**Hand-over after visit: wafer robot for an equipment front end module**

The customer builds front end modules that feed 300 mm wafers from pods to a process tool. He needs a two-armed robot for clean room air. One hand takes the finished wafer out and the other puts the fresh one in. He will take 300 a year.

What his module fixes:
- The robot hangs in the deck on four M6 threads on a 222 mm square. He cuts the deck opening to our drawing.
- Below the deck face there is a well 300 mm square, centred on the robot's axis, and 640 mm deep. Plugs come in from behind.
- Wafer planes lie 215 to 475 mm above the deck face. Both hands must serve all of them.
- The farthest wafer centre is 640 mm from the axis. Stations are spread over 300 degrees.
- Pod slots are 10 mm apart. What goes under a wafer may be 3.5 mm thick and 250 mm wide.
- With its arms drawn back and wafers aboard, the robot must turn inside a radius of 320 mm.
- House vacuum is 80 kPa below the room, in a 6 mm tube. Touching the wafer's back is allowed.

What he expects:
- Each hand carries 1 kg, because bonded wafers on carriers are coming.
- 200 wafers an hour, by way of pod, aligner and tool.
- Wafers put down within 0.2 mm, time after time.
- Clean air falls through the module. Nothing the drives shed may rise to the wafers.
- The controller, which stands apart and is not our job, must be told whether each hand holds a wafer.
- Two people lift it in, so 45 kg at most.

On our side: we are a precision machine shop. At this volume we make no steel moulds or forming dies, and two fitters build each robot.

The designer's answer:

## What the stations ask of each axis

- **Lift.** The wafer planes span 260 mm. Both hands must reach all of them, so I add the 15 mm between the forks and 8 mm to lift a wafer off: 283 mm. The stroke is 300.
- **Turn.** 300 degrees are asked. A single stop pin allows 340 under control.
- **Load.** I size each hand for 10 N at the wafer's centre, a little over the weight of 1 kg.
- **Accuracy.** One arc minute at the turn axis moves a wafer at 654 mm by 0.19 mm, nearly the whole allowance. The gearing must have practically no backlash.

## Getting two wafers onto one line

| Choice | Taken | Rejected, and why |
|---|---|---|
| Reach | Folding arms, linked by belts | Straight slides. A 470 stroke and an 80 carriage fit the 628 chord, but leave a long open slot beside the wafers. Rotary joints close with small round labyrinths. |
| Arm placing | Shoulders side by side, 120 apart | Both arms on one axis. The links of one arm are 67 high, so the hands lie that far apart and the stroke grows to 260 + 67 + 8 = 335. |
| Lift | Ball screw, 10 lead | Toothed belt. About 25 kg moves, 245 N. On a 19.1 mm pulley radius that is 4.7 N m; the screw needs 0.43 N m from a 1.27 N m motor. |
| Turn and reach gearing | Hollow strain wave reducers, 50:1 | Planetary gears. Three arc minutes of play would be 0.57 mm at the wafer. |

The left arm's hand is the upper one. Its C-shaped bracket goes out round the lower wafer and back over it. The bracket's post stands 156 from the centre line, 6 outside the wafer's rim, and its bar passes 8.4 above a bare wafer.

## Arms that keep their heading

Each first link carries a belt round a fixed 54-tooth shoulder pulley to 27 teeth at the elbow, so the elbow turns twice as far as the shoulder. A second belt, 30 to 60 teeth, holds the hand's heading. One motor therefore pushes a fork along a straight line.

The shoulder lies 42 ahead of the axis and the wafer 322 ahead of the wrist. With the shoulder at 65 degrees, 640 needs links of (640 − 42 − 322) / (2 sin 65°) = 152. I take 160, which reaches 654. Drawn back to 60 degrees, the wrist lies 243 from the axis; with the link's end radius of 40 that makes 283.

At the reducer's rated 5.4 N m the first belt pulls 5.4 / 0.043 = 126 N, and at its peak of 18 N m 419 N, so it is 15 wide. Whether it bears that peak on top of its tension must still be checked against the maker's rating. Each of an arm's two belts has two eccentric idlers. Set alike they tension it; set apart they trim the fork's line. Their hexagons stand outside the lids, so they are set on the finished, stretched-out arm.

Elbows and wrists run on crossed roller bearings, which take tilt in one row and keep the links low.

## Forks thin enough for a pod

The blade is 2.7 thick and its pads add 0.3. At the neck, less the vacuum groove, the second moment is 63 mm⁴. Under 10 N at 172 mm an alumina fork sags 10 × 172³ / (3 × 370,000 × 63) = 0.7 mm. Aluminium would sag 3.9 mm, too much between slots 10 apart. The stress there is 1,720 × 1.44 / 63 = 39 MPa. At the lower fork's front screw holes, 7 further back, it is nominally at most 1,790 × 1.46 / 52 = 50 MPa. A hole can raise the 50 up to threefold, to 150; dense alumina breaks at about 300 in bending. What clamping and shocks add isn't shown, so the forks must be proof-loaded before release.

Three cups of 15 hold with 3 × 177 mm² × 0.08 MPa = 42 N. If the shoulder ramps up and down in 0.28 s, the hand brakes at up to 7.0 m/s² and 1 kg pushes sideways with 7 N. At a friction of 0.2 the pads resist 8 N. That friction is assumed, and so is full vacuum: both must be measured, and the stroke slowed if they fall short.

A 0.8 orifice ahead of each valve throttles the supply. I estimate 20 kPa of vacuum with the fork empty and 80 with a wafer, which a sensor tells apart.

## Column, carriage and falling air

The column is 134 across. Its 114 bore takes both 40 mm reach motors side by side. It stands on the turn reducer, which sits on a carriage with four blocks on two rails.

A fan under the frame draws air down through the 1.5 gap round the column and blows it out below the deck. At 500 mm/s the sinking column displaces 141 cm² × 0.5 m/s = 25 m³/h. The fan moves 38 in free air; its flow against the floor's slots is not known yet and must be measured.

Cables and hoses rise loose on the turn axis. They twist 170 degrees over 349 mm, or 487 degrees a metre.

## How 300 a year are made

| Pieces | Material | Process and what it asks |
|---|---|---|
| Top and bottom plates, frame, head, links, holders, the upper hand's bracket, manifold | 6061-T6 | Milled; inside corners mostly 3.5 or larger |
| Column, its foot, wrist hubs, drive rings, elbow caps | 6061-T6 | Turned, then drilled and milled |
| Covers, floor, lids | 5052-H32 | Laser-cut; the covers are bent four times |
| Carriage | A356 | Sand-cast with 1.2 degrees of draft and 2.5 stock, then milled; from solid it would start as an 8.3 kg block |
| Shafts, elbow posts, idlers | 304 | Turned |
| Clamp rings, connector and chain brackets | 304 | Laser-cut; the brackets are bent |
| Turn stop, stop dog, shaft anchors | 304 | Milled |
| Arm and reducer pulleys | 6061-T6 | Turned, teeth wire-cut, hard anodised |
| Vacuum swivels | 420 | Turned, hardened, spindle ground |
| Hose stems and plugs | Brass C360 | Turned, nickel plated |
| Cable tube, hose bushes | Acetal | Turned |
| Forks and backplates | Alumina | Shaped before firing, fitting edges diamond-ground after it, then glued |
| Jaw pads | FKM rubber | Cut from sheet |
| Interface board | FR4 | Circuit board |

Bought: four servo motors, three reducers, rails, ball screw, belts, bearings, valves, sensors, drag chain, fan and connectors. None of our own pieces needs a steel mould or forming die.

## Building it with two fitters

1. Fit the rails to the spine and the spine to the bottom plate, then the screw, lift drive and carriage.
2. Add the turn reducer and its drive, then the column.
3. Add the stay, drag chain, connector panel and valve plate. Lower the mounting plate over the column and fit the head tray.
4. Build each arm on the bench. Stretch it out and set its idlers.
5. Put the arms into the head housing with their motors, and set the housing on the tray's dowels.
6. Clamp the column's cables with the turn axis at mid-range.
7. Fit and level the hands. Close the hatch, floor and covers.

## Verdict on the brief

| Target | Result |
|---|---|
| Four M6 on 222 | Met |
| Well 300 square, 640 deep | Met: 229 wide over screw heads, 132 behind the axis at most, 568 deep. The ball screw's own brake has no room above the floor; that it fits into the 72 left below must still be checked |
| Plugs from behind | Power, signal and vacuum face the rear. The union ends 18 before the well's edge, so the buyer must still tell us what room the plugs have |
| Wafer planes 215 to 475 | Met: both forks cover 206 to 491 |
| 640 reach | Met: 654 |
| 300 degrees | Met: 340 |
| Under the wafer, 3.5 by 250 | Met: 3.0 by 158 |
| 320 turning radius | Met: 283, or 288 with the arms on their hard stops |
| House vacuum in a 6 mm tube | Met: a push-in union takes that tube |
| 1 kg a hand | To be tested. Fork and pads hold by the sums above only on the terms given there; bearings and the upper bracket are not yet proven, and their tilting loads and its sag have to be worked out before release. The upper hand's bar passes 9.2 above the lower fork's pads; 5 lower, it would touch any load more than 4 thick. 1 kg of silicon 300 across is 1,000 g / (707 cm² × 2.33 g/cm³) = 0.61 cm thick, which leaves 9.2 − 6.1 = 3.1 |
| 45 kg | Estimated at 35 kg; to be weighed |
| 200 an hour, 18 s each | To be tested: three stops of four 0.8 s strokes, two 0.25 s lifts, a 0.2 s change of level and a 1 s turn make 15 s, without waits for vacuum |
| 0.2 mm | To be tested |
| Nothing shed rises | To be tested, above all with the column sinking at full speed |
| Wafer signal | To be tested |

Weak spots I accept, provided that what each still needs is done:
- The cables' twist of 487 degrees a metre is close to the 570 that the screened pairs bear. Their life at this twist is still to be tested.
- The lift's brake is in the motor and holds through the belt. The carriage must rest on its buffers before that belt is slackened.
- The vacuum union and the power socket reach 2 and 1 past the mounting plate's rear edge, so the deck opening needs a notch for each. Past the plate these lie open to the wafers and need a cover, which isn't in the model yet.
- The upper hand's load goes round the C bracket, a longer and softer path than the lower hand's. Jack screws level each hand, but cannot stiffen it. If its sag uses up the 3.1 above the lower load, the bracket must become thicker.

One I do not accept:
- Missed: should the lift's belt break, the head would fall on a hand beneath it. Before any robot is released, the ball screw must get a spring-applied brake of its own, which drops with the motor's whenever a door is opened. The 25 kg that move and two loads of 1 kg pull with 265 N, on the screw 265 × 0.01 / (2π) = 0.42 N m, so I ask for a brake of at least 0.9. Still to be worked out are the screw's longer end, the brake's seat below the floor, its wires, and how the belt is changed past it. The model doesn't have this brake yet.

design.py (build123d, millimetres) builds the pieces and their assembly, and ends with product, the parts list, where each made piece names the folder of its shop programs. Part 1 of 6:

FILE: design.py
"""Dual-arm atmospheric wafer robot: lift, turn and two belt-linked reach arms with vacuum forks."""

import math
from functools import cache
from types import SimpleNamespace

from build123d import *


UP, DOWN = 1, -1
CENTRE = [(0, 0)]


def polar(radius, angle, about=(0, 0)):
    return about[0] + radius * math.cos(math.radians(angle)), about[1] + radius * math.sin(math.radians(angle))


def circle_of(diameter, count, start=0, about=(0, 0)):
    return [polar(diameter / 2, start + 360 * k / count, about) for k in range(count)]


def pinned_circle(diameter, count):
    """A bolt circle as its two dowels, on the x axis, and its screws."""
    at = circle_of(diameter, count)
    return at[::count // 2], at[1:count // 2] + at[count // 2 + 1:]


def grid(xs, ys):
    return [(x, y) for x in xs for y in ys]


def pair(offset, middle=0):
    return middle - offset, middle + offset


def belt_centres(kind, belt, first, second):
    """How far apart a belt holds two pulleys; all three are given by their teeth."""
    straight = belt - (first + second) / 2
    return round(kind.pitch * (straight + math.sqrt(straight ** 2 - 2 * ((first - second) / math.pi) ** 2)) / 4, 2)


# ---- Materials
ALUMINIUM, SHEET_ALUMINIUM, CAST_ALUMINIUM = "aluminium 6061-T6", "aluminium 5052-H32", "aluminium A356"
STAINLESS, HARD_STAINLESS, BRASS, ACETAL, ALUMINA = "stainless steel 304", "stainless steel 420", "brass C360", "acetal (POM)", "ceramic Al2O3"
PAD_RUBBER = "rubber FKM"  # 80 Shore A

LIFT_STROKE, LIFT_POSE, OVERTRAVEL = 300, 162, 2  # on the lower buffers the head stands 15 over the mounting plate
TURN_RANGE, TURN_POSE = 340, 2
TURN_ZERO = 30
REACH_BACK, REACH_OUT = -60, 65  # first link's angle ahead of the line through both shoulders
REACH_POSE = {"upper": -59, "lower": 10}

# ---- Metric screws: pitch, clearance hole, socket head, counterbore, key
PITCH = {2.5: 0.45, 3: 0.5, 4: 0.7, 5: 0.8, 6: 1}
CLEAR = {2.5: 2.9, 3: 3.4, 4: 4.5, 5: 5.5, 6: 6.6}
HEAD = {2.5: 4.5, 3: 5.5, 4: 7, 5: 8.5, 6: 10}
COUNTERBORE = {2.5: 5, 3: 6.5, 4: 7.6, 5: 10, 6: 11}
KEY = {2.5: 2, 3: 2.5, 4: 3, 5: 4, 6: 5}
SMALL_KEY = {2.5: 1.5, 3: 2, 4: 2.5}
SET_KEY = {3: 1.5, 4: 2, 5: 2.5, 6: 3}
WASHER = {4: 0.8, 5: 1}
NUT = {3: (5.5, 2.4), 4: (7, 3.2)}  # across flats, high
HEAD_SINK = 4.5  # a counterbore that hides an M4 head
FLANGE_SHEET, THIN_SHEET, LID_SHEET, STEEL_SHEET = 1.21, 1.52, 2.66, 3.04
THIN_BEND, STEEL_BEND = 2, 4  # inside radii
SLIP, WIDE_SLIP = 0.04, 0.1  # taken off spigots and pilots; off the wide ones of column, elbow cap and lower holder
GRIP, RACE_GRIP = 0.02, 0.01  # the interference of pressed pins, and of pressed bearing rings
REAMING = 0.2  # the drill before a reamer is this much smaller
ARM_PIN = SimpleNamespace(d=3, length=10, short=6)  # the dowels that keep an arm's line; each stands half in either part
NIP = 0.25  # a crossed roller bearing stands this proud of its seat, so that the clamp ring also presses one that is 0.1 under width; screws at 0.4 N m
LEAD_IN = 0.5  # chamfer on bores and spigots
EDGE, SEAM_EDGE, FINE_EDGE = 0.5, 0.4, 0.3  # chamfers on outer edges, at seams and on thin rims
CORNER = 3.5  # inside corners of milled pockets
LABYRINTH = SimpleNamespace(rib=1.5, high=2, groove=3, deep=THIN_SHEET)  # at each arm joint a rib runs in a groove without touching

SERVO_100 = SimpleNamespace(square=40, bolts=46, hole=4.5, screw=4, spigot=30, rise=2.5, flange=5, shaft=8, out=25, key=3, length=82, encoder=36, amps=1.1)
SERVO_200 = SimpleNamespace(square=60, bolts=70, hole=5.5, screw=5, spigot=50, rise=3, flange=7.5, shaft=14, out=30, key=5, length=80, encoder=56, amps=1.6)
SERVO_400 = SimpleNamespace(**{**vars(SERVO_200), "length": 136, "amps": 2.8})
WAVE_14 = SimpleNamespace(od=74, flange=7, bolts=64, count=8, hole=3.5, body=54, depth=26, face=19, end=-32.5, bore=14, shaft=18, output=45, output_bolts=34, thread=3, input=27, input_bolts=20.5)
WAVE_25 = SimpleNamespace(od=115, flange=9, bolts=102, count=12, hole=4.5, body=90, depth=27.5, face=21, end=-33.5, bore=29, shaft=35, output=76, output_bolts=57, thread=4, input=42, input_bolts=35.5)
WAVE_RATIO = 50
WAVE_PILOT = 0.7  # depth of the recess that centres a part on a reducer's output
ELBOW_BEARING = SimpleNamespace(bore=40, od=65, width=10, track=52, roller=3.8, shoulder=47, lip=58, ring=77.6, bolts=70.5)  # crossed rollers, size 4010
WRIST_BEARING = SimpleNamespace(bore=30, od=55, width=10, track=42.1, roller=3.8, shoulder=37, lip=48, ring=69, bolts=62)  # crossed rollers, size 3010
BALL_BEARINGS = {684: (4, 5.6, 9, 4), 6000: (10, 15.1, 26, 8), 6001: (12, 17.1, 28, 8), 6800: (10, 12.9, 19, 5), 6801: (12, 14.9, 21, 5), 6802: (15, 17.9, 24, 5)}  # bore, inner ring, outside, width
HTD3 = SimpleNamespace(pitch=3, width=9, back=0.8, land=0.38, tooth=[(0.35, 1.12), (0.78, 0.65), (0.92, 0)], groove=1.9, depth=1.28, face=10.3, flange=1.2, hub=7.5)
HTD5 = SimpleNamespace(pitch=5, width=9, back=1.17, land=0.57, tooth=[(0.58, 1.92), (1.3, 1.1), (1.52, 0)], groove=3.15, depth=2.16, face=11, flange=1.5, hub=8)
HTD3_NARROW = SimpleNamespace(**{**vars(HTD3), "width": 6, "face": 7.3})
HTD5_WIDE = SimpleNamespace(**{**vars(HTD5), "width": 15, "face": 16})
RAIL = SimpleNamespace(length=460, width=15, height=15, waist=11, pitch=60, holes=8, head=7.5, sink=5.3)  # profile rail, size 15
BLOCK = SimpleNamespace(height=28, gap=4.3, width=34, length=61.4, steel=39.4, bolts=26, deep=5, port=(20, 0))
BALL_SCREW = SimpleNamespace(d=16, lead=10, thread=470, journal=12, journal_length=39, nut_thread=10, end=10, end_length=22, key=3, tail=10, tail_length=11, groove=9.6)
BALL_NUT = SimpleNamespace(d=28, length=57, flange=48, thick=10, flats=40, bolts=38)  # flange to DIN 69051-5
SUPPORT = SimpleNamespace(square=44, flange=54, thick=10, pilot=36, seat=19, bolts=44, inner=19.8, length=31)  # the flange of the FK12 form
LOCK_NUT = SimpleNamespace(od=22, face=17, height=8, slot=(4, 3), grub=4)
CHAIN = SimpleNamespace(inside=(15, 30), outside=(19, 41), radius=38, pitch=26, links=4, holes=21)
CHAIN_HEIGHT = 2 * CHAIN.radius + CHAIN.outside[0]
CHAIN_END = SimpleNamespace(wall=2, room=2.5, play=0.25)  # the bracket on the chain's last link, with room for its screws' heads
FAN = SimpleNamespace(square=60, depth=25, bolts=50, hole=4.3, flange=4, duct=57, hub=31, blades=7, strut=3)
TIE_MOUNT = SimpleNamespace(length=16, width=10, height=6.5, floor=1.5, slot=(5, 1.5))
CABLE_CLAMP = SimpleNamespace(d=9, liner=1.2, band=0.6, width=10, reach=14)
SCREEN_CLAMP = SimpleNamespace(d=10, liner=0, band=0.6, width=10, reach=12)
NUT_GREASER = SimpleNamespace(thread=6, deep=5.5, flats=7, body=3, bore=2.5, ball=1.8, head=[(3, 0), (2.45, 1.4), (2.45, 2.8), (3.25, 3.8), (3.25, 4.9), (1.6, 7.5)])  # DIN 71412 A
BLOCK_GREASER = SimpleNamespace(thread=4, deep=4, flats=5, body=2, bore=1.5, ball=1, head=[(1.8, 0), (1.5, 0.8), (1.5, 1.5), (2, 2), (2, 2.6), (1, 4)])
FILTER = SimpleNamespace(d=11, length=24, flats=10)
HAND_FILTER, TUBE_CLIP = SimpleNamespace(d=8, length=16), SimpleNamespace(square=12, wall=1, jaws=8, wrap=0.2)
HOSE_UNION = SimpleNamespace(thread=8, pitch=0.75, threaded=8, flats=10, hexagon=2.5, body=7, half=12, socket=10)
SHOULDER_SCREW = SimpleNamespace(size=3, thread=4.5, shoulder=4, length=2.5, head=7, high=1.8, slot=(0.8, 0.9))  # DIN 923
TEE = SimpleNamespace(d=10, length=16, level=6, boss=9, branch=8, port=5.5)
FITTING_HEIGHT, FITTING_COLLAR, SENSOR_LENGTH = 16, 2.2, 22
NIPPLE = SimpleNamespace(d=2.5, bore=1.7, root=5, tip=7)
SUPPLY_HOSE, ARM_HOSE, TORSION_PAIR, ENCODER_CABLE, SERIAL_CABLE, MOTOR_CABLE, LIFT_CABLE = 6, 3, 3.5, 4, 4.6, 5, 6.2

# ---- Mounting plate
PLATE_TOP = 580  # over the body's underside
PLATE_SQUARE, PLATE_THICK, PLATE_CORNER = 260, 12, 20
PLATE_UNDER = PLATE_TOP - PLATE_THICK
MOUNT_SQUARE, JACK_OFFSET = 222, 11.5
MOUNT_HOLES = grid(pair(MOUNT_SQUARE / 2), pair(MOUNT_SQUARE / 2))
JACK_HOLES = grid(pair(MOUNT_SQUARE / 2 + JACK_OFFSET), pair(MOUNT_SQUARE / 2)) + grid(pair(MOUNT_SQUARE / 2), pair(MOUNT_SQUARE / 2 + JACK_OFFSET))
FRAME_ROW = 103
SPINE_SCREWS = grid([-FRAME_ROW], [*pair(33.5), *pair(65)])
STAY_SCREWS = grid([FRAME_ROW], [0, *pair(30)])
FRAME_SINK = 6.5
FRAME_DOWELS, FRAME_DOWEL = grid([-FRAME_ROW], pair(49)), SimpleNamespace(d=5, length=14, proud=5)
ZERO_HOLES = [polar(79, TURN_POSE + TURN_ZERO - 90 + a) for a in (0, *pair(42))]  # for the pins of the turn axis's zero jig
ZERO_D, ZERO_DEPTH = 4, 6
COLUMN_GAP = 1.5

# ---- Body under the plate
BODY_X, BODY_Y, BODY_CHAMFER = 111, 118, 38
DECK_UNDER, DECK_THICK = 49, 12
DECK_TOP = DECK_UNDER + DECK_THICK
FRAME_HEIGHT = PLATE_UNDER - DECK_TOP
FRAME_ENDS, FRAME_THREAD = ((0, UP), (FRAME_HEIGHT, DOWN)), 13
SPINE_WIDTH, SPINE_FACE, RAIL_SEAT, CHANNEL_WIDTH, CHANNEL_FLOOR = 150, -93, -95, 54, -107.5
STAY_WIDTH, STAY_FACE = 96, 97
STAY_WINDOWS, STAY_WINDOW = (95, 253, 411), (56, 130)  # over the bottom plate
RAIL_Y, RAIL_MIDDLE = 49, 305
RAIL_SCREWS = grid(pair(RAIL_Y), [RAIL_MIDDLE + RAIL.pitch * (k - (RAIL.holes - 1) / 2) for k in range(RAIL.holes)])
SCREW_AT = (-86, 0)
SCREW_Z = DECK_UNDER + SUPPORT.seat
SUPPORT_SCREWS = circle_of(SUPPORT.bolts, 4, 45, SCREW_AT)
TAIL_Z = SCREW_Z + BALL_SCREW.thread
TAIL_BLOCK = SimpleNamespace(back=-19, front=16.5, width=44, ears=82, ear=12, under=-2, top=14)
TAIL_SCREWS = grid(pair(34), [6])
LIFT_TEETH, LIFT_BELT = 24, 70
LIFT_CENTRES, LIFT_BELT_ANGLE = belt_centres(HTD5, LIFT_BELT, LIFT_TEETH, LIFT_TEETH), -48
LIFT_MOTOR_AT = polar(LIFT_CENTRES, LIFT_BELT_ANGLE, SCREW_AT)
LIFT_BELT_Z = DECK_UNDER - 27.5
LIFT_PLATE, LIFT_PLATE_SCREWS, LIFT_NOTCH = (102, 60, 8), grid(pair(41), pair(20)), 70
LIFT_SLIDE = (-4, 2)  # of the motor's plate, from a slack belt to a taut one
FAN_AT = (40, 30)
FAN_SCREWS = grid(pair(FAN.bolts / 2, FAN_AT[0]), pair(FAN.bolts / 2, FAN_AT[1]))
FAN_LEAD_AT, FAN_LEAD_HOLE = (70, -14), 25
FLOOR_POSTS, FLOOR_POST = grid(pair(75), pair(90)), 45
EXHAUST = SimpleNamespace(count=9, pitch=7, length=56, width=4)  # too narrow for a finger
COVER_SCREWS = grid(pair(38), [100, 240, 380, 520])
COVER_GAP = 0.25
BUFFER_D, LOWER_BUFFER, UPPER_BUFFER = 16, 20, 40
LOWER_BUFFERS, UPPER_BUFFERS = grid([-60], pair(RAIL_Y)), grid([-57], pair(58))
CHAIN_X, CHAIN_Y, CHAIN_Z = 72, 91.5, 336  # the fixed end
CHAIN_END_X = CHAIN_X - CHAIN_HEIGHT - CHAIN_END.room - CHAIN_END.wall
CHAIN_SCREWS = grid(pair(CHAIN.holes / 2, CHAIN_Y), [CHAIN_Z - CHAIN.pitch / 2])
CHAIN_BRACKET, CHAIN_GUIDE, CHAIN_TIE = 56, 150, 46  # below and above the chain's ends, and down to the ties
FIXED_BRACKET_SCREWS = grid([104], pair(18, CHAIN_Z - CHAIN_BRACKET / 2))
PANEL_X, PANEL_TOP, PANEL_FOOT = (0, 70), 232, 26  # the chain's moving end comes down beside the panel's left edge
PANEL_SCREW_X = (10, 60)
PANEL_FOOT_SCREWS, PANEL_COVER_SCREWS = grid(PANEL_SCREW_X, [100]), grid(PANEL_SCREW_X, [223])
PANEL_WINDOW = (36, 146, 60, 132)  # middle in x and z, width, height
POWER_AT, SIGNAL_AT, VACUUM_AT, EARTH_AT = (36, 105), (52, 170), (22, 190), (22, 138)
POWER_SOCKET = SimpleNamespace(flange=33, thick=2, bolts=24.6, shell=22.2, back=22, deep=12)
SIGNAL_SOCKET = SimpleNamespace(flange=(12.5, 53), thick=1, bolts=47, shell=(8, 38.5), back=(10.7, 41), deep=8, post=5)  # D-sub, shell B
POWER_SCREWS = grid(pair(POWER_SOCKET.bolts / 2, POWER_AT[0]), pair(POWER_SOCKET.bolts / 2, POWER_AT[1]))
SIGNAL_SCREWS = grid([SIGNAL_AT[0]], pair(SIGNAL_SOCKET.bolts / 2, SIGNAL_AT[1]))
POWER_PINS = CENTRE + circle_of(6.6, 6) + circle_of(13.2, 12)
SIGNAL_PINS = [(2 * row, 2.29 * (k - (count - 1) / 2)) for row, count in ((-1, 15), (0, 14), (1, 15)) for k in range(count)]
BULKHEAD_D, BULKHEAD_BACK = 12, 18
SERVICE_Z, SERVICE_SIZE = 375, (218, 280)  # the plate behind the front cover that carries valves and board
SERVICE_FACE = SPINE_WIDTH / 2 + LID_SHEET
SERVICE_SPINE_SCREWS, SERVICE_STAY_SCREWS = (grid([x], pair(120, SERVICE_Z)) for x in pair(FRAME_ROW))
MANIFOLD_AT, BOARD_AT, BOARD_SIZE, BOARD_POST = (44, 482), (-38, 400), (110, 80, 1.6), 8
BOARD_CORNER, BOARD_HOLES = 2, grid(pair(BOARD_SIZE[0] / 2 - 4), pair(BOARD_SIZE[1] / 2 - 4))
CELL_AT, CELL_HOLES = (-10, -14), [(-23.2, 6), (23.2, -6)]  # the backup cell's holder
MANIFOLD = SimpleNamespace(width=52, low=-26, high=20, thick=18, level=7, supply=-6, outlet=4, stations=pair(13), port=6)
ORIFICE, ORIFICE_TOP = 0.8, 11  # throttles each valve's supply, so that an empty fork reads about -20 kPa and a held wafer -80
SENSOR_TURNS = (180, 235)  # about each outlet
MANIFOLD_HOLES, VALVE_HOLES = grid(pair(20), [-20.5]), [(-4.5, -12), (4.5, -0.5)]
VALVE = SimpleNamespace(width=15, low=-15.5, high=10, thick=14, coil=28)
HARNESS_POST, HARNESS_POSTS = 120, grid([95], pair(80))
FLOOR_TIES = [*grid([84], pair(36)), (46, -14)]
SERVICE_MOUNTS = {"board_low": (20, 245, 90), "valves": (MANIFOLD_AT[0], 330, 0), "valves_low": (76, 250, 0), "sensor": (84, 400, 0)}  # x, z, turn
SERVICE_TIES = [(x, z) for x, z, _ in SERVICE_MOUNTS.values()]
SCREEN_CLAMP_AT = (-48, 286)

# ---- Carriage and turn drive, from the shelf's top
SHELF_Z = PLATE_TOP - 192
SHELF_THICK, SHELF_WEB, SHELF_HALF, SHELF_NOSE, SHELF_NOSE_HALF, SHELF_PAD = 16, 13, 68, 92, 45, 30
BACK_FACE = RAIL_SEAT + BLOCK.height
BACK_DEPTH, BACK_ROOT, BACK_TIP, BACK_SEAT = 143, 17, 14, 12
RIB_Y, RIB_REACH, RIB_DEPTH, RIB_ROOT, RIB_TIP = 50, 20, 125, 9, 4.5
CAST_STOCK, CAST_DRAFT, CAST_FILLET = 2.5, 1.2, 3
BLOCK_PLACES = grid(pair(RAIL_Y), [-36, -114])
BLOCK_SCREWS = [at for y, z in BLOCK_PLACES for at in grid(pair(BLOCK.bolts / 2, y), pair(BLOCK.bolts / 2, z))]
NUT_Z, NUT_BRACKET = -110, (38, 51, 44)
NUT_SCREWS, NUT_WINDOW = circle_of(BALL_NUT.bolts, 4, 45), (40, 16)
NUT_BRACKET_SCREWS = grid(pair(20), [NUT_Z + 24, NUT_Z + 37])
MOVING_BRACKET_SCREWS, CARRIAGE_EARTH = grid([-60], pair(12, -75)), (-60, -114)
AXIS_POST_AT, AXIS_POST = (-CABLE_CLAMP.reach, -100), 50  # a clamp on this standoff holds the column's harness on the turn axis
JUNCTION = SimpleNamespace(start=-24, face=8, end=-5, low=-152, high=-125, screws=grid([-19, -8], [-135]))  # the bracket at which that harness plugs in
JUNCTION_PLUGS = {"motors": ("Micro-Fit 2x5", (-18, -144), (16.5, 7.5)), "encoders": ("DF11 2x7", (-38, -144), (16.6, 5.6))}  # housing, place, cut-out
JUNCTION_UNIONS = grid([-37, -22], [-132])
TURN_REDUCER_SCREWS = circle_of(WAVE_25.bolts, WAVE_25.count, 15)
TURN_TEETH, TURN_MOTOR_TEETH, TURN_BELT = 60, 40, 92
TURN_CENTRES = belt_centres(HTD3, TURN_BELT, TURN_TEETH, TURN_MOTOR_TEETH)
TURN_BELT_Z, TURN_MOTOR_Z = -35, -55.5
TURN_MOUNT = SimpleNamespace(length=60, width=87, gap=63, floor=8, slide=2, relief=(4, 14))
TURN_MOUNT_SCREWS = grid(pair(18), pair(37.5))
STOP_BLOCK = SimpleNamespace(start=62, end=89, width=68, corner=4, sunk=4, floor=1, gap=50, height=18, screws=grid([68], pair(29.5)))
STOP_DOG = SimpleNamespace(nose=58, thick=11, top=19, play=0.2, corner=1)
STOP_ROD, STOP_SPRING = SimpleNamespace(d=8, length=80, at=(79, 12)), SimpleNamespace(d=20, bore=8.5, free=20)

# ---- Column
COLUMN_D, COLUMN_TOP = 134, PLATE_TOP + 179
COLUMN_BORE, COLUMN_BOLTS = 114, 124
FOOT_TOP, FOOT_SPIGOT = 32, 3  # over the shelf
FOOT_SINK, FOOT_GRIP = 3.5, 7  # for the heads of the reducer's screws, and under those of the column's
COLUMN_Z = SHELF_Z + FOOT_TOP
COLUMN_LENGTH = COLUMN_TOP - COLUMN_Z
COLUMN_ENDS, COLUMN_THREAD = ((0, UP), (COLUMN_LENGTH, DOWN)), 11
COLUMN_SCREWS = circle_of(COLUMN_BOLTS, 6)
STOP_PIN = SimpleNamespace(d=6, length=20, at=polar(61, 180 - TURN_ZERO - TURN_POSE))
CABLE_TUBE = SimpleNamespace(d=26, bore=23, end=-46, flange=44, thick=3, screws=circle_of(36, 3))
HATCH_LOW, HATCH_HIGH, HATCH_HALF_ANGLE = 165, 266, 80  # over the column's lower end; it faces the left
HATCH_THICK, HATCH_LAND, WINDOW_EDGE = 3.42, 14, -23
HATCH_GAP, HATCH_CORNER = 0.3, 2
HATCH_SCREWS = grid(pair(75.5, 180), [HATCH_LOW + 7, HATCH_HIGH - 7])  # angle, height
HATCH_SINK_D, HATCH_SINK = 8.5, 2

# ---- Head, from the seam between tray and housing
TRAY_THICK, HOUSING_HEIGHT, HEAD_RADIUS, HOUSING_EDGE = 13, 36, 46, 1
SEAM_Z = COLUMN_TOP + TRAY_THICK
SHOULDER_X, SHOULDER_Y = 60, -42
SHOULDERS = grid(pair(SHOULDER_X), [SHOULDER_Y])
HOUSING_WALL, HOUSING_ROOF, REDUCER_SEAT = 10, 27.5, 33.5
TRAY_OPENING, TRAY_FLOOR, TRAY_SPIGOT = 110, 2, 2.5
TRAY_SCREWS = [(side * x, y) for side in pair(1) for x, y in (polar(41, -55, SHOULDERS[1]), polar(43, 55, SHOULDERS[1]), (36, SHOULDER_Y - 41))]
HOUSING_SCREWS = [polar(COLUMN_BOLTS / 2, a) for a in pair(15, 90)]
TRAY_DOWELS, TRAY_DOWEL = grid(pair(78), [1.5]), SimpleNamespace(d=4, length=12)  # the housing goes back on its tray where it was taught
SHOULDER_SEAL = 82  # the labyrinth's diameter
REACH_STOP = SimpleNamespace(radius=47, pin=5, length=16, proud=6, track=6, deep=4.5, overrun=2)  # met this many degrees past the controller's limits
REACH_STOP_PINS = [(side * x, y) for side in pair(1) for x, y in [polar(REACH_STOP.radius, 180 - (REACH_BACK + REACH_OUT) / 2, SHOULDERS[1])]]
REACH_TEETH, REACH_MOTOR_TEETH, REACH_BELT = 36, 24, 70
REACH_CENTRES = belt_centres(HTD3_NARROW, REACH_BELT, REACH_TEETH, REACH_MOTOR_TEETH)
REACH_BELT_ANGLES = pair(34.5, 90)
REACH_MOTORS = [polar(REACH_CENTRES, a, at) for a, at in zip(REACH_BELT_ANGLES, SHOULDERS)]
REACH_BELT_Z, REACH_RELIEF, RELIEF_DEPTH = 2.5, 21, 4
MOTOR_PLATE = SimpleNamespace(d=106, side=1.5, front=-30, back=41, bevel=(10, 20), thick=8, pad=2.5, pillar=10, slide=1.5, screws=[(15, -22), (24, 34)])  # the right one
MOTOR_PLATE_SCREWS = [(side * x, y) for x, y in MOTOR_PLATE.screws for side in pair(1)]
REACH_MOTOR_Z = -MOTOR_PLATE.thick - MOTOR_PLATE.pad
ANCHOR = SimpleNamespace(hub=12, half=16, pad=5, under=-10.5, top=-3, slit=1, jaw=15, clamp=9.5, screws=[polar(39, a) for a in pair(36)], pins=[polar(39, a) for a in pair(22)])
ANCHOR_MIDDLE = (ANCHOR.under + ANCHOR.top) / 2
ANCHOR_SCREWS, ANCHOR_PINS = ([(side * (SHOULDER_X + x), SHOULDER_Y + y) for side in pair(1) for x, y in at] for at in (ANCHOR.screws, ANCHOR.pins))
HEAD_EARTH = (32, -24)  # under the right motor plate
COLUMN_POST_AT, COLUMN_POST = (0, MOTOR_PLATE.screws[0][1]), 100  # between the motor plates, for the harness's upper clamp
CLAMP_BRACKET = SimpleNamespace(width=12, foot=4, face=10, back=17, hole=-20, end=-28)  # from that post's end
HOSE_RUN = 38  # from a shoulder inward to where its vacuum hose drops
HOSE_STEM = SimpleNamespace(d=3, length=11.5, thread=4.5, head=7, flats=6, high=6.5, bore=1.5)
HOSE_PLUG = SimpleNamespace(d=7, length=12, port=ANCHOR_MIDDLE - ANCHOR.under, thread=3.8)

# ---- First link, from its underside, x toward the elbow
LINK = 160
ELBOW = WRIST = (LINK, 0)
FIRST_Z = PLATE_TOP + 240
FIRST_HEIGHT, SHOULDER_RADIUS, FIRST_END_RADIUS, FIRST_STRAIGHT, FIRST_EDGE = 30, 58, 46, 72, 2
ELBOW_BOSS = 2 * (FIRST_END_RADIUS - FIRST_EDGE)  # inside the rounded edge
BOSS_TOP = 33  # of the elbow's boss on the first link and the wrist's on the second
FIRST_WALL, ROOF = 7, 3
ELBOW_SEAL, WRIST_SEAL = 80, 63  # the labyrinths' diameters
FLOOR_THICK, FLOOR_PAD = 3, 4.5
RING_THICK, RING_STEP, RING_D = 10, 3.5, 114
RING_BOLTS, RING_SINK = 109, 3.5
RING_SCREWS = circle_of(RING_BOLTS, 12, 15)
KEY_HOLE_D, KEY_HOLES = 6, [(side * x, y) for side in pair(1) for x, y in (polar(RING_BOLTS / 2, a, SHOULDERS[1]) for a in (79, 227))]  # through the head, for the ring screws that never swing clear of it
OUTPUT_SINK = 3  # for the screws into the reducer
JIG_D, JIG_DEPTH, JIG_HOLES = 3, 4, [(-53.5, 0), *grid([27], pair(53.5))]  # for the pins of the arm's zero jig
FLOOR_SCREWS = grid([42], pair(54.3)) + grid([108], pair(49.4))
PAD_SCREWS, PAD_PINS = ([polar(42.4, a, ELBOW) for a in angles] for angles in ((-70, 0, 70), pair(90)))
OUTPUT_Z = SEAM_Z + REDUCER_SEAT + WAVE_14.face - FIRST_Z
RING_BOSS, RING_SPIGOT, RING_RIB, RING_STEPS = 11.5, 1.5, 3, ((68, 3), (64, 7.3))
SHOULDER_SHAFT = SimpleNamespace(d=12, bore=6, mouth=2, flats=10, flats_length=8.5, collar=14.5, flange=40, low=12, high=15.5)
SHOULDER_PINS, SHOULDER_SCREWS = pinned_circle(32, 8)
SHOULDER_TEETH, ELBOW_TEETH, FIRST_BELT, FIRST_BELT_Z = 54, 27, 107, 10.5  # the belt pulls 126 N at the reducer's rated torque
FIRST_LOW, FIRST_HIGH = pair(HTD5_WIDE.face / 2, FIRST_BELT_Z)
PULLEY_WIDTH, REACH_WEB = 10, 3
SHOULDER_HOLLOW, WRIST_HOLLOW = 72, 46  # turned out of the large pulleys
TURN_WEB = WAVE_25.end - TURN_BELT_Z + PULLEY_WIDTH / 2
BEARING_Z, CLAMP_THICK, JOURNAL = 21.5, 2.5, 7.8  # elbow and wrist bearings, in their links
ELBOW_BORE, ELBOW_SCREWS = 18, circle_of(34, 6, 30)  # the key passes outside the second belt
ELBOW_PULLEY_PINS, ELBOW_PULLEY_SCREWS = pinned_circle(27, 6)
POST = SimpleNamespace(flange=36, thick=4.5, d=17, seat=15, pitch=1, thread=6.5, flats=13.5, channel=(39, 6), screws=circle_of(27, 4, 45))
FIRST_IDLER = SimpleNamespace(x=95, bearing=6001, width=HTD5_WIDE.face, roller=32, opening=25, throw=2.5, boss=17, land=16.8, screw=4, length=25, seat=-10.5, thread=7.2,
                              lid=-FIRST_BELT_Z - FLOOR_THICK - THIN_SHEET)  # the screw's seat and the lid's outside count from the belt's middle
IDLER_GAP, IDLER_LIP = 0.5, 0.8
IDLER_HEAD = SimpleNamespace(d=18, thick=2.5, neck=12, hole=12.6, flats=10, out=2.5)  # the neck turns in a hole of the lid, and the hexagon stands outside
IDLER_WINDOW = SimpleNamespace(at=(93, 0), ends=grid([0], pair(30)), width=26, lid=40, screws=grid(pair(16.5), pair(24)))
LOFT_END, LOFT_CORNER = 87, 18

# ---- Second link, from its underside, x toward the wrist
SECOND_Z = PLATE_TOP + 274
SECOND_HEIGHT, ELBOW_RADIUS, WRIST_RADIUS, WRIST_BOSS, SECOND_EDGE = 27, 45, 40, 72, 1.5
CAP_D, CAP_HEIGHT = 70, 5
CAP_SCREW_Z, CAP_SCREW_ANGLES = 9, pair(36, 180)
SECOND_JIG_HOLES = [(-40, 0)]
CAP_WALL, CAP_OPENING = 3, 15  # the skirt is cut away from here on, where the belt leaves
WELL_D, WELL_FLOOR, TROUGH_START, TROUGH_WIDTH = 60, 4, 20, 64
HUB_SPIGOT, LID_RIM, LID_GAP = 2, 1.2, 0.2
SECOND_LID_CORNER = (23, 36.5, 6)  # centre and radius
SECOND_LID_SCREWS = grid([56], pair(37.5)) + grid([124], pair(35.5))
POST_TEETH, WRIST_TEETH, SECOND_BELT, SECOND_BELT_Z = 30, 60, 154, 13.5
SECOND_IDLER = SimpleNamespace(x=80, bearing=6800, width=PULLEY_WIDTH, roller=22, opening=17, throw=2, boss=12, land=12.6, screw=3, length=20, seat=-10, thread=5.5, lid=-SECOND_BELT_Z)
POST_FLANGE, ELBOW_FLANGE, FLANGE_HUB, POST_NUT = 33, 47, (33, 2), (21, 4)
POST_FLOAT = 0.5  # under the post bearing's outer ring, which slides in its seat
LINK_STEP = SECOND_Z - FIRST_Z
POST_NUT_Z = SECOND_BELT_Z + PULLEY_WIDTH / 2 + FLANGE_SHEET
POST_FLATS_Z, POST_TOP = SECOND_BELT_Z - PULLEY_WIDTH / 2 - 0.5, POST_NUT_Z + POST_NUT[1] + EDGE
WRIST_BORE, WRIST_PILOT, WRIST_SCREWS, WRIST_PULLEY_SCREWS = 12, 16, circle_of(22, 6), circle_of(22, 3, 30)

# ---- Wrists, from the wrist axis; the forks point to -y
WRIST_Z = SECOND_Z + BEARING_Z + WRIST_BEARING.width
HAND_RADIUS, HUB_D, HUB_NECK = 34, 66, 2.5
HOSE_BUSH = SimpleNamespace(bore=9, length=6, flange=15, thick=1.5, grip=0.09, groove=(11.4, 1.1), grooves=(-1.5, -3.7))
HOLDER_WIDTH, HOLDER_FRONT = 70, -150
LOWER_Z, LOWER_HEIGHT = PLATE_TOP + 328, 15
LOWER_BEND, LOWER_POCKET, LOWER_LID_START = (-SHOULDER_X, -SHOULDER_X), 40, 28
LOWER_LID_SCREWS = grid(pair(25, -SHOULDER_X), [-108, -66]) + [polar(44, a) for a in pair(32, 225)]
JAW_BASE, JAW_DRILLING, JAW_SCREWS = 5, 22.5, grid(pair(29), [7, 25])
JAW_GAP = 0.3  # between the jaw and the fork
JAW_PAD = SimpleNamespace(width=5, length=19, thick=3, squeezed=2.45, room=0.5, at=grid(pair(18), [11.5]))  # together they press with 470 N, and with 300 if the sizes add up 0.2 loose
JAW_PIN = SimpleNamespace(d=3, length=8, seat=6)
HUB_WELL, HUB_BOLTS, WRIST_LID = 38, 51, 62  # the lower holder is screwed and pinned on its hub's face, under a lid
HUB_JACKS, HUB_SCREWS, WRIST_LID_SCREWS = (circle_of(HUB_BOLTS, 3, start) for start in (23, 45, 75))
HUB_PINS, HUB_SCREW_SEAT = [polar(HUB_BOLTS / 2, a) for a in pair(60, 45)], LOWER_HEIGHT - LID_SHEET - HEAD_SINK
JACK = SimpleNamespace(size=5, length=12)  # set screws that level each fork and set its height, against the screws that hold it
BRACKET_Z, BRACKET_THICK, BRACKET_ANGLE, BRACKET_LID = PLATE_TOP + 310, 13.5, 210, 52
BAR_Z, BAR_THICK, BAR_END, BAR_FRONT, BAR_BACK, BAR_CORNER = PLATE_TOP + 350, 16, -133, -102, -26, 12
POST_FACE = -96  # the lower wafer's rim passes inside it
BRACKET_FLOOR, DUCT_WIDTH, DUCT_SWEEP, LID_EDGE = 4, 14, 20, 3
FOOT_DUCT_TOP = BRACKET_THICK - ROOF
WRIST_SCREW_Z = BRACKET_Z + BRACKET_FLOOR
DUCT_AT = polar(127, BRACKET_ANGLE)
BRACKET_SCREWS = [(-126, -82), (-126, -46), (-115, -94), (-115, -34)]
BRACKET_JACKS = [(-126, -94), (-126, -34), (-103, -91), (-103, -34)]
BRACKET_LID_SCREWS = [(-26, 0), *grid([38], pair(26))]  # x along the bracket's foot
DUCT_LID, DUCT_LID_SCREWS = (30, 137, 30), grid([54, 116], pair(11))
BAR_LID_SCREWS = grid([-84, -24, 32], [BAR_FRONT + 7.5, BAR_BACK - 7.5]) + [(84, BAR_BACK - 9), (87.5, BAR_FRONT + 7.5)]

# ---- Forks, from the holder's front face; end effectors for 300 mm wafers, under 3.5 thick
FORK_THICK, PAD_HEIGHT, FORK_PITCH = 2.7, 0.3, 15
LOWER_FORK_Z = PLATE_TOP + 340.5 - FORK_THICK
UPPER_FORK_Z = LOWER_FORK_Z + FORK_PITCH
FORK_NECK, FORK_SPAN, FORK_LENGTH, FORK_TIP = 45, 158, 213, 12
FORK_FLARE, FORK_SHOULDER, FORK_CROTCH, FORK_HEEL = 102, 184, 164, 197  # how far forward the outline turns
FORK_NOTCH = (3.5, 5)
FORK_ROOT, FORK_PORT = 32, (0, 11)
JAW_PINS = [(-16, 25), (12, 25)]  # unlike, so that fork and clamp fit one way only
FORK_SCREWS = grid(pair(16), [7]) + JAW_PINS
FORK_PADS, PAD_D, PAD_CUP = [(0, -112), *grid(pair(66), [-185])], 18, 15  # together they hold with 42 N
GROOVE, BACKPLATE = (4, 0.8), (10, 0.5)  # width, depth
PLATE_RECESS, GLUE_LINE = (13, 0.65), 0.1  # wide enough for the scatter of firing, and so deep that the glued backplate lies sunk
WAFER_CENTRE = 172
FORK_CLAMP = 2.5
PORT_D, PORT_DEPTH, FORK_SEAL, SEAL_SEAT = 2, 4.1, (3, 1.5), (6.2, 1.1)
UPPER_PORT_DEPTH, NIPPLE_WALL, NIPPLE_SLANT = 6, 19, 8  # the upper holder is drilled from its open duct, at a slant

# ---- The vacuum crosses the shoulder in a hose, and elbow and wrist through swivels on ball bearings; levels count from the shaft's end
SWIVEL = SimpleNamespace(bearing=684, grip=0.005, length=11.5, collar=5.4, under=0.5, port=3, top=5.5, head=18, flats=8, play=0.25, screw=(-6, 0))
SPINDLE_D, _, SWIVEL_RACE, SWIVEL_RACE_WIDTH = BALL_BEARINGS[SWIVEL.bearing]
SWIVEL_SEAL = SimpleNamespace(od=8, width=2, floor=10.2, wall=0.6, grip=0.2)
PASSAGE_D, SPINDLE_ROOM, SWIVEL_SLOT = 5, 12, SWIVEL.flats + 2 * SWIVEL.play
WRIST_FOOT, WRIST_WELL = 7.5, 25
WRIST_SWIVEL_SCREW, SWIVEL_FLOAT = (LINK - SWIVEL.screw[0], 0), 0.5  # the lid takes the wrist's swivel round by a shoulder screw, with this play every way
HOSE_CLIP_AT = (68, 0)  # under the first link's roof
UPPER_FILTER_AT, LOWER_FILTER_AT = (-30, DUCT_AT[1]), (-56, -56)  # between the last swivel and the fork

# ---- Lines to the controller, which stands apart with its four drives, stop button and door interlocks
ARMS = ("upper", "lower")
AXES = ("lift", "turn", *ARMS)
SERVOS = dict(zip(AXES, (SERVO_400, SERVO_200, SERVO_100, SERVO_100)))
ENCODER_NETS = {axis: ["+5V", "GND", "VBAT", "GND", f"{axis.upper()}_SD+", f"{axis.upper()}_SD-"] for axis in AXES}
VALVE_NETS = {arm: [f"{arm.upper()}_GRIP_COIL", "+24V", f"{arm.upper()}_FREE_COIL"] for arm in ARMS}
SENSOR_NETS = {arm: ["+24V", f"{arm.upper()}_SENSOR", "GND"] for arm in ARMS}
SERIAL_NETS = [net for axis in AXES for net in ENCODER_NETS[axis][4:]]
HOST_NETS = ["24V_IN", "GND", *SERIAL_NETS, *[f"{arm.upper()}_{line}" for line in ("GRIP", "FREE", "VACUUM") for arm in ARMS], "READY", "GND"]
BRAKE_NETS = ["BRAKE+", "BRAKE-"]
BOARD_PLUGS = {"host": HOST_NETS, **{f"{axis} encoder": ENCODER_NETS[axis] for axis in AXES}, "fan": ["+24V", "GND"],
               **{f"{arm} valve": VALVE_NETS[arm] for arm in ARMS}, **{f"{arm} sensor": SENSOR_NETS[arm] for arm in ARMS}}
PLUG_REFS = {name: f"J{n + 1}" for n, name in enumerate(BOARD_PLUGS)}


# ======== Features that many pieces share; they work on the part being built


def rod(d, z0, z1, at=CENTRE, on=Plane.XY, mode=Mode.ADD):
    """Cylinders between two levels of the plane `on`."""
    with Locations(*[on.location * Pos(x, y, (z0 + z1) / 2) for x, y in at]):
        Cylinder(d / 2, abs(z1 - z0), mode=mode)


def bore(d, z0, z1, at=CENTRE, on=Plane.XY):
    rod(d, z0, z1, at, on, Mode.SUBTRACT)


def tap(size, z, depth, at=CENTRE, on=Plane.XY):
    """Blind tapped holes from level z; the drill goes two pitches further. A negative depth goes down."""
    bore(size, z, z + depth, at, on)
    bore(size - PITCH[size], z, z + depth + math.copysign(2 * PITCH[size], depth), at, on)


def drilling(d, mouth, end, at, on=Plane.XY):
    """Blind holes with the drill's point."""
    bore(d, mouth, end, at, on)
    with Locations(*places(at, end, UP if end > mouth else DOWN, on)):
        Cone(0, d / 2, 0.3 * d, align=(Align.CENTER, Align.CENTER, Align.MAX), mode=Mode.SUBTRACT)


def dowel_holes(d, z, depth, at=FRAME_DOWELS):
    """Reamed blind holes; the drill goes 1 further."""
    bore(d, z, z + depth, at)
    drilling(round(d) - REAMING, z, z + depth + math.copysign(1, depth), at)


def counterbore(size, mouth, seat, end, at, on=Plane.XY):
    bore(CLEAR[size], mouth, end, at, on)
    bore(COUNTERBORE[size], mouth, seat, at, on)


def lead_in(d, mouth, way, at=CENTRE, on=Plane.XY):
    """Chamfers the mouth of a bore that runs `way` from it."""
    with Locations(*places(at, mouth, way, on)):
        Cone(d / 2, d / 2 + LEAD_IN, LEAD_IN, align=(Align.CENTER, Align.CENTER, Align.MAX), mode=Mode.SUBTRACT)


def places(at, z, way=DOWN, on=Plane.XY):
    """Where screws stand: heads at level z, shanks pointing `way`."""
    return [on.location * Pos(x, y, z) * Rot(180 * (way == UP), 0, 0) for x, y in at]


def countersink(size, mouth, end, at, on=Plane.XY):
    """Clearance holes for ISO 10642 screws."""
    bore(CLEAR[size], mouth, end, at, on)
    with Locations(*places(at, mouth, UP if end > mouth else DOWN, on)):
        Cone(size / 2, 1.12 * size, 0.62 * size, align=(Align.CENTER, Align.CENTER, Align.MAX), mode=Mode.SUBTRACT)


def slab(face, z0, z1, on=Plane.XY, mode=Mode.ADD):
    """A flat outline extruded between two levels of the plane `on`."""
    extrude(on.offset(min(z0, z1)).location * face, amount=abs(z1 - z0), dir=on.z_dir, mode=mode)


def pocket(face, z0, z1, on=Plane.XY):
    slab(face, z0, z1, on, Mode.SUBTRACT)


def labyrinth_rib(d, z, high, at=(0, 0)):
    slab(annulus(d, LABYRINTH.rib, at), z, z + high)


def labyrinth_groove(d, z, way, at=(0, 0)):
    pocket(annulus(d, LABYRINTH.groove, at), z, z + way * LABYRINTH.deep)


def rim(part, z):
    """The outer edges of the largest flat face at level z."""
    return max((f for f in part.faces().filter_by(Plane.XY) if abs(f.center().Z - z) < 1e-4), key=lambda f: f.area).outer_wire().edges()


def radial(angle):
    """The upright plane through the axis that looks outward at this angle."""
    return Plane((0, 0, 0), (*polar(1, angle + 90), 0), (*polar(1, angle), 0))


# ======== Flat outlines


def joined(bends):
    """A face from corners, each one point or the three points of an arc, with straight lines between."""
    edges = []
    for bend, following in zip(bends, bends[1:] + bends[:1]):
        if len(bend) == 3:
            edges.append(Edge.make_three_point_arc(*bend))
        if (Vector(bend[-1]) - Vector(following[0])).length > 1e-6:
            edges.append(Edge.make_line(bend[-1], following[0]))
    return Face(Wire(edges))


def outline(*corners):
    """A polygon through (x, y) or (x, y, corner radius)."""
    bends = []
    for k, corner in enumerate(corners):
        here = Vector(corner[:2])
        if len(corner) == 2 or not corner[2]:
            bends.append([here])
            continue
        back, ahead = ((Vector(corners[(k + step) % len(corners)][:2]) - here).normalized() for step in (-1, 1))
        half = math.acos(back.dot(ahead)) / 2
        run, bulge = corner[2] / math.tan(half), corner[2] / math.sin(half) - corner[2]
        bends.append([here + back * run, here + (back + ahead).normalized() * bulge, here + ahead * run])
    return joined(bends)


def oblong(xs, ys, radius=0):
    return outline((xs[0], ys[0], radius), (xs[1], ys[0], radius), (xs[1], ys[1], radius), (xs[0], ys[1], radius))


def disc(d, at=(0, 0)):
    return Pos(*at) * Face(Wire.make_circle(d / 2))


def annulus(d, width, at=(0, 0)):
    """A ring of this mean diameter."""
    return (disc(d + width, at) - disc(d - width, at)).faces()[0]


def wraps(wheels):
    """A band runs anticlockwise round wheels (x, y, radius; negative for one outside it): the angle at which it meets each, and its wrap."""
    leaves = [math.degrees(math.atan2(b[1] - a[1], b[0] - a[0]) - math.acos((a[2] - b[2]) / math.dist(a[:2], b[:2]))) for a, b in zip(wheels, wheels[1:] + wheels[:1])]
    return [(leaves[k - 1], (leaves[k] - leaves[k - 1]) % math.copysign(360, wheel[2])) for k, wheel in enumerate(wheels)]


def hull(*wheels):
    return joined([[polar(r, meets + wrap * f, (x, y)) for f in (0, 0.5, 1)] for (x, y, r), (meets, wrap) in zip(wheels, wraps(wheels))])


def slot(a, b, width):
    return hull((*a, width / 2), (*b, width / 2))


def merged(first, *others):
    return first.fuse(*others).faces()[0]


def sector(radius, middle, half_angle):
    return joined([[(0, 0)], [polar(radius, middle + half_angle * f) for f in (-1, 0, 1)]])


def flatted(d, across):
    """A circle with two flats that face along x."""
    r, x = d / 2, across / 2
    y = math.sqrt(r * r - x * x)
    return joined([[(x, y), (0, r), (-x, y)], [(-x, -y), (0, -r), (x, -y)]])


def folded(line, thick, radius):
    """The section of a bent sheet that lies to the right of a line which only turns left."""
    points = [Vector(p) for p in line]
    normals = [(b - a).normalized().cross(Vector(0, 0, 1)) for a, b in zip(points, points[1:])]
    outer = [p + (m + n) * (thick / (1 + m.dot(n))) for p, m, n in zip(points, normals[:1] + normals, normals + normals[-1:])]
    bent = [0 < k < len(points) - 1 for k in range(len(points))]
    return outline(*[(p.X, p.Y, (radius + thick) * b) for p, b in zip(outer, bent)], *[(p.X, p.Y, radius * b) for p, b in zip(points, bent)][::-1])


# ======== Timing belts and their pulleys


def pitch_radius(kind, teeth):
    return teeth * kind.pitch / (2 * math.pi)


def tip_diameter(kind, teeth):
    return 2 * (pitch_radius(kind, teeth) - kind.land)


def toothed(kind, teeth):
    """A pulley's outline, with a round-bottomed groove on +x."""
    tip, half = tip_diameter(kind, teeth) / 2, kind.groove / 2
    mouth, step, bends = math.degrees(math.asin(half / tip)), 360 / teeth, []
    ease = 0.05 * kind.pitch  # the tips' corners are broken
    for k in range(teeth):
        root = polar(tip - kind.depth + half, k * step)
        bends.append([polar(half, k * step + a, root) for a in (-90, 180, 90)])
        bends.append([polar(tip - ease, k * step + mouth)])
        bends.append([polar(tip, (k + 0.5) * step + f * (step / 2 - mouth - math.degrees(ease / tip))) for f in (-1, 0, 1)])
        bends.append([polar(tip - ease, (k + 1) * step - mouth)])
    return joined(bends)


class BeltDrive:
    """A pulley at the origin, a second on +x, and perhaps an idler on the back of each run: both together make the belt taut, one against the other turns the second pulley."""

    def __init__(self, kind, teeth, first, second, centres, idler=None):
        self.kind, self.teeth, self.idler = kind, teeth, idler
        near, far = self.wheels = ((0, 0, pitch_radius(kind, first)), (centres, 0, pitch_radius(kind, second)))
        if idler:
            roller = idler.roller / 2 + kind.back
            tight, slack = roller, min(near[2], far[2]) + roller
            for _ in range(30):
                y = (tight + slack) / 2
                self.wheels = (near, (idler.x, -y, -roller), far, (idler.x, y, -roller))
                tight, slack = (y, slack) if sum(arc + run for *_, arc, run in self.legs()) > teeth * kind.pitch else (tight, y)
            self.idlers, self.idler_screws = (grid([x], pair(y)) for x in (idler.x, idler.x + idler.throw))
        legs, k = self.legs(), self.wheels.index(far)
        self.start = math.radians(-legs[0][1]) * near[2] % kind.pitch  # from where the belt meets the first pulley to its first tooth
        between = sum(arc + run for *_, arc, run in legs[:k])
        self.phase = (legs[k][1] + math.degrees((self.start - between) / far[2])) % (360 / second)  # a groove of the second pulley

    def legs(self):
        """For each wheel: the angle of arrival, the wrap, its length, and the straight run that follows."""
        following = self.wheels[1:] + self.wheels[:1]
        return [(a, meets, wrap, math.radians(wrap) * a[2], math.sqrt(math.dist(a[:2], b[:2]) ** 2 - (a[2] - b[2]) ** 2)) for a, b, (meets, wrap) in zip(self.wheels, following, wraps(self.wheels))]

    def point(self, along, inside):
        along %= self.teeth * self.kind.pitch
        legs = self.legs()
        for leg in legs:
            (x, y, r), meets, wrap, arc, run = leg
            if along < arc:
                return polar(r - inside, meets + wrap * along / arc, (x, y))
            if along < arc + run or leg is legs[-1]:
                return polar(along - arc, meets + wrap + 90, polar(r - inside, meets + wrap, (x, y)))
            along -= arc + run


LIFT_DRIVE = BeltDrive(HTD5, LIFT_BELT, LIFT_TEETH, LIFT_TEETH, LIFT_CENTRES)
TURN_DRIVE = BeltDrive(HTD3, TURN_BELT, TURN_TEETH, TURN_MOTOR_TEETH, TURN_CENTRES)
REACH_DRIVE = BeltDrive(HTD3_NARROW, REACH_BELT, REACH_TEETH, REACH_MOTOR_TEETH, REACH_CENTRES)
FIRST_DRIVE = BeltDrive(HTD5_WIDE, FIRST_BELT, SHOULDER_TEETH, ELBOW_TEETH, LINK, FIRST_IDLER)
SECOND_DRIVE = BeltDrive(HTD3, SECOND_BELT, POST_TEETH, WRIST_TEETH, LINK, SECOND_IDLER)


def make_belt(drive, turned=0):
    """The belt in place, with the first pulley turned so far."""
    kind = drive.kind
    start = drive.start + math.radians(turned) * drive.wheels[0][2]
    tooth = [(-u, depth) for u, depth in kind.tooth[::-1]] + kind.tooth
    inside = [drive.point(start + k * kind.pitch + u, kind.land + depth) for k in range(drive.teeth) for u, depth in tooth]
    back = hull(*[(x, y, r + kind.back) for x, y, r in drive.wheels])
    with BuildPart() as belt:
        slab(Face(back.outer_wire(), [Wire.make_polygon(inside)]), *pair(kind.width / 2))
    return belt.part


def set_screw_level(kind):
    return -kind.face / 2 - kind.flange - kind.hub / 2

def make_keyed_pulley(kind, teeth, hub, shaft, key, flanged=True):
    """A bought pulley: the belt's middle on z = 0, the hub below, the keyway toward +y, the set screw toward +x."""
    edge = kind.face / 2 + kind.flange
    with BuildPart() as pulley:
        slab(toothed(kind, teeth), *pair(kind.face / 2 if flanged else edge))
        if flanged:
            for side in pair(1):
                rod(round(tip_diameter(kind, teeth)) + 4, side * kind.face / 2, side * edge)
        rod(hub, -edge - kind.hub, -edge)
        bore(shaft, -edge - kind.hub, edge)
        pocket(oblong(pair(key / 2), (0, shaft / 2 + 0.4 * key + 0.2)), -edge - kind.hub, edge)
        bore(4, 0, hub, [(0, set_screw_level(kind))], Plane.YZ)
    return pulley.part


# ======== Standard parts; each carries its designation as its label


def labelled(builder, label):
    builder.part.label = label
    return builder.part


def hexagon(flats):
    return outline(*circle_of(flats / math.cos(math.radians(30)), 6))


def shank(screw, size, length):
    rod(size, -length, 0)
    chamfer(rim(screw, -length), 0.1 * size)


@cache
def make_cap_screw(size, length):
    with BuildPart() as screw:
        shank(screw, size, length)
        rod(HEAD[size], 0, size)
        chamfer(rim(screw, size), 0.1 * size)
        pocket(hexagon(KEY[size]), 0.45 * size, size)
    return labelled(screw, f"ISO4762 M{size}x{length}")


@cache
def make_sunk_screw(size, length):
    with BuildPart() as screw:
        shank(screw, size, length)
        Cone(size / 2, 1.12 * size, 0.62 * size, align=(Align.CENTER, Align.CENTER, Align.MAX))
        pocket(hexagon(SMALL_KEY[size]), -0.44 * size, 0)
    return labelled(screw, f"ISO10642 M{size}x{length}")


@cache
def make_button_screw(size, length):
    with BuildPart() as screw:
        shank(screw, size, length)
        dome = [(0.95 * size, 0.08 * size), (0.72 * size, 0.37 * size), (0.42 * size, 0.55 * size)]
        revolve(Plane.XZ.location * joined([[(0, 0)], [(0.95 * size, 0)], dome, [(0, 0.55 * size)]]), Axis.Z)
        pocket(hexagon(SMALL_KEY[size]), 0.22 * size, size)
    return labelled(screw, f"ISO7380 M{size}x{length}")


def make_hex_screw(size, length):
    flats, high = HEAD[size], 0.7 * size
    with BuildPart() as screw:
        rod(1.16 * flats, 0, high)
        chamfer(screw.edges().filter_by(GeomType.CIRCLE), 0.15 * size)
        slab(hexagon(flats), 0, high, mode=Mode.INTERSECT)
        shank(screw, size, length)
    return labelled(screw, f"ISO4017 M{size}x{length}")


@cache
def make_set_screw(size, length):
    with BuildPart() as screw:
        shank(screw, size, length)
        pocket(hexagon(SET_KEY[size]), -0.39 * length, 0)
    return labelled(screw, f"ISO4026 M{size}x{length}")


def make_ring(inside, outside, height, label=""):
    with BuildPart() as ring:
        rod(outside, 0, height)
        bore(inside, 0, height)
    return labelled(ring, label)


def make_washer(size):
    return make_ring(size + 0.3, size + 5, WASHER[size], f"ISO7089 M{size}")


def make_nut(size, flats, height, label=""):
    with BuildPart() as nut:
        slab(hexagon(flats), 0, height)
        bore(size, 0, height)
    return labelled(nut, label)


@cache
def make_hex_nut(size):
    return make_nut(size, *NUT[size], f"ISO4032 M{size}")


def make_dowel(d, length, standard="ISO2338"):
    with BuildPart() as dowel:
        rod(d, 0, length)
        chamfer(dowel.edges().filter_by(GeomType.CIRCLE), 0.1 * d)
    return labelled(dowel, f"{standard} {d}x{length}")


def make_o_ring(inside, cord):
    with BuildPart() as ring:
        Torus((inside + cord) / 2, cord / 2)
    return labelled(ring, f"ORING {inside}x{cord}")


def make_inner_race(number):
    shaft, inner, _, width = BALL_BEARINGS[number]
    return make_ring(shaft, inner, width, f"BEARING {number}")


def make_outer_race(number):
    _, inner, outside, width = BALL_BEARINGS[number]
    return make_ring(inner + 0.5, outside, width, f"BEARING {number}")


# ======== Bought units


def make_slotted_nut(thread, outside, height):
    with BuildPart() as nut:
        rod(outside, 0, height)
        bore(thread, 0, height)
        with PolarLocations(outside / 2, 4):
            Box(2.4, 2.5, 2 * height, mode=Mode.SUBTRACT)
    return nut.part


def make_lock_nut():
    n = LOCK_NUT
    with BuildPart() as nut:
        rod(n.od, 0, n.height)
        chamfer(rim(nut, 0), (n.od - n.face) / 2)
        bore(BALL_SCREW.journal, 0, n.height)
        with PolarLocations(n.od / 2, 3, 60):
            Box(*n.slot, 2 * n.height, mode=Mode.SUBTRACT)
        for angle in range(0, 360, 120):  # the locking screws lie a little sunk
            bore(n.grub, n.od / 2 - 1, n.od / 2, [(0, 0.65 * n.height)], radial(angle))
    return nut.part


def make_tie_mount():
    """A saddle for a bundle along y; the tie passes under it, over the screw's head."""
    t, (wide, high) = TIE_MOUNT, TIE_MOUNT.slot
    with BuildPart() as mount:
        slab(oblong(pair(t.length / 2), pair(t.width / 2), 2), 0, t.height)
        pocket(oblong(pair(t.length), pair(wide / 2)), t.height - 1.2 - high, t.height - 1.2)
        bore(8, t.floor, t.height)
        bore(4.2, 0, t.floor)
    return mount.part


def clamp_centre(c):
    return c.reach, c.d / 2 + c.liner + c.band


def make_clamp_band(c):
    """A P-clip round a bundle along y; its screw stands at the origin."""
    centre = clamp_centre(c)
    with BuildPart() as band:
        rod(c.width, 0, 2 * c.band)
        slab(oblong((0, c.reach), pair(c.width / 2)), 0, 2 * c.band)
        rod(2 * centre[1], *pair(c.width / 2), [centre], Plane.XZ)
        bore(c.d + 2 * c.liner, *pair(c.width / 2), [centre], Plane.XZ)
        bore(CLEAR[4], 0, 2 * c.band)
    return band.part


def make_clamp_liner():
    c = CABLE_CLAMP
    with BuildPart() as liner:
        rod(c.d + 2 * c.liner, *pair(c.width / 2 + c.liner), [clamp_centre(c)], Plane.XZ)
        bore(c.d, *pair(c.width), [clamp_centre(c)], Plane.XZ)
    return liner.part


def make_grease_nipple(g):
    top = g.body + g.head[-1][1]
    with BuildPart() as nipple:
        shank(nipple, g.thread, g.deep)
        slab(turned(30) * hexagon(g.flats), 0, g.body)
        revolve(Plane.XZ.location * outline((0, g.body), *[(r, g.body + z) for r, z in g.head], (0, top)), Axis.Z)
        bore(g.bore, -g.deep, g.body)
        bore(g.ball + 0.2, top - 0.5, top)
        with Locations((0, 0, top - g.ball / 2)):
            Sphere(g.ball / 2)
    return nipple.part


def make_circlip():
    with BuildPart() as clip:
        rod(BALL_SCREW.groove + 3.6, 0, 1)
        rod(3.4, 0, 1, grid([6.3], pair(2.3)))
        bore(BALL_SCREW.groove, 0, 1)
        bore(1.5, 0, 1, grid([6.3], pair(2.3)))
        pocket(oblong((0, 9), pair(0.7)), 0, 1)
    return clip.part


def make_standoff(size, flats, length, stud):
    with BuildPart() as post:
        slab(hexagon(flats), 0, length)
        rod(size, -stud, 0)
        bore(size, max(length - 2.5 * size, 1), length)
    return post.part


def make_buffer(height):
    with BuildPart() as buffer:
        rod(BUFFER_D, 0, height)
        fillet(rim(buffer, height), 2)
        rod(5, -8, 0)
    return buffer.part
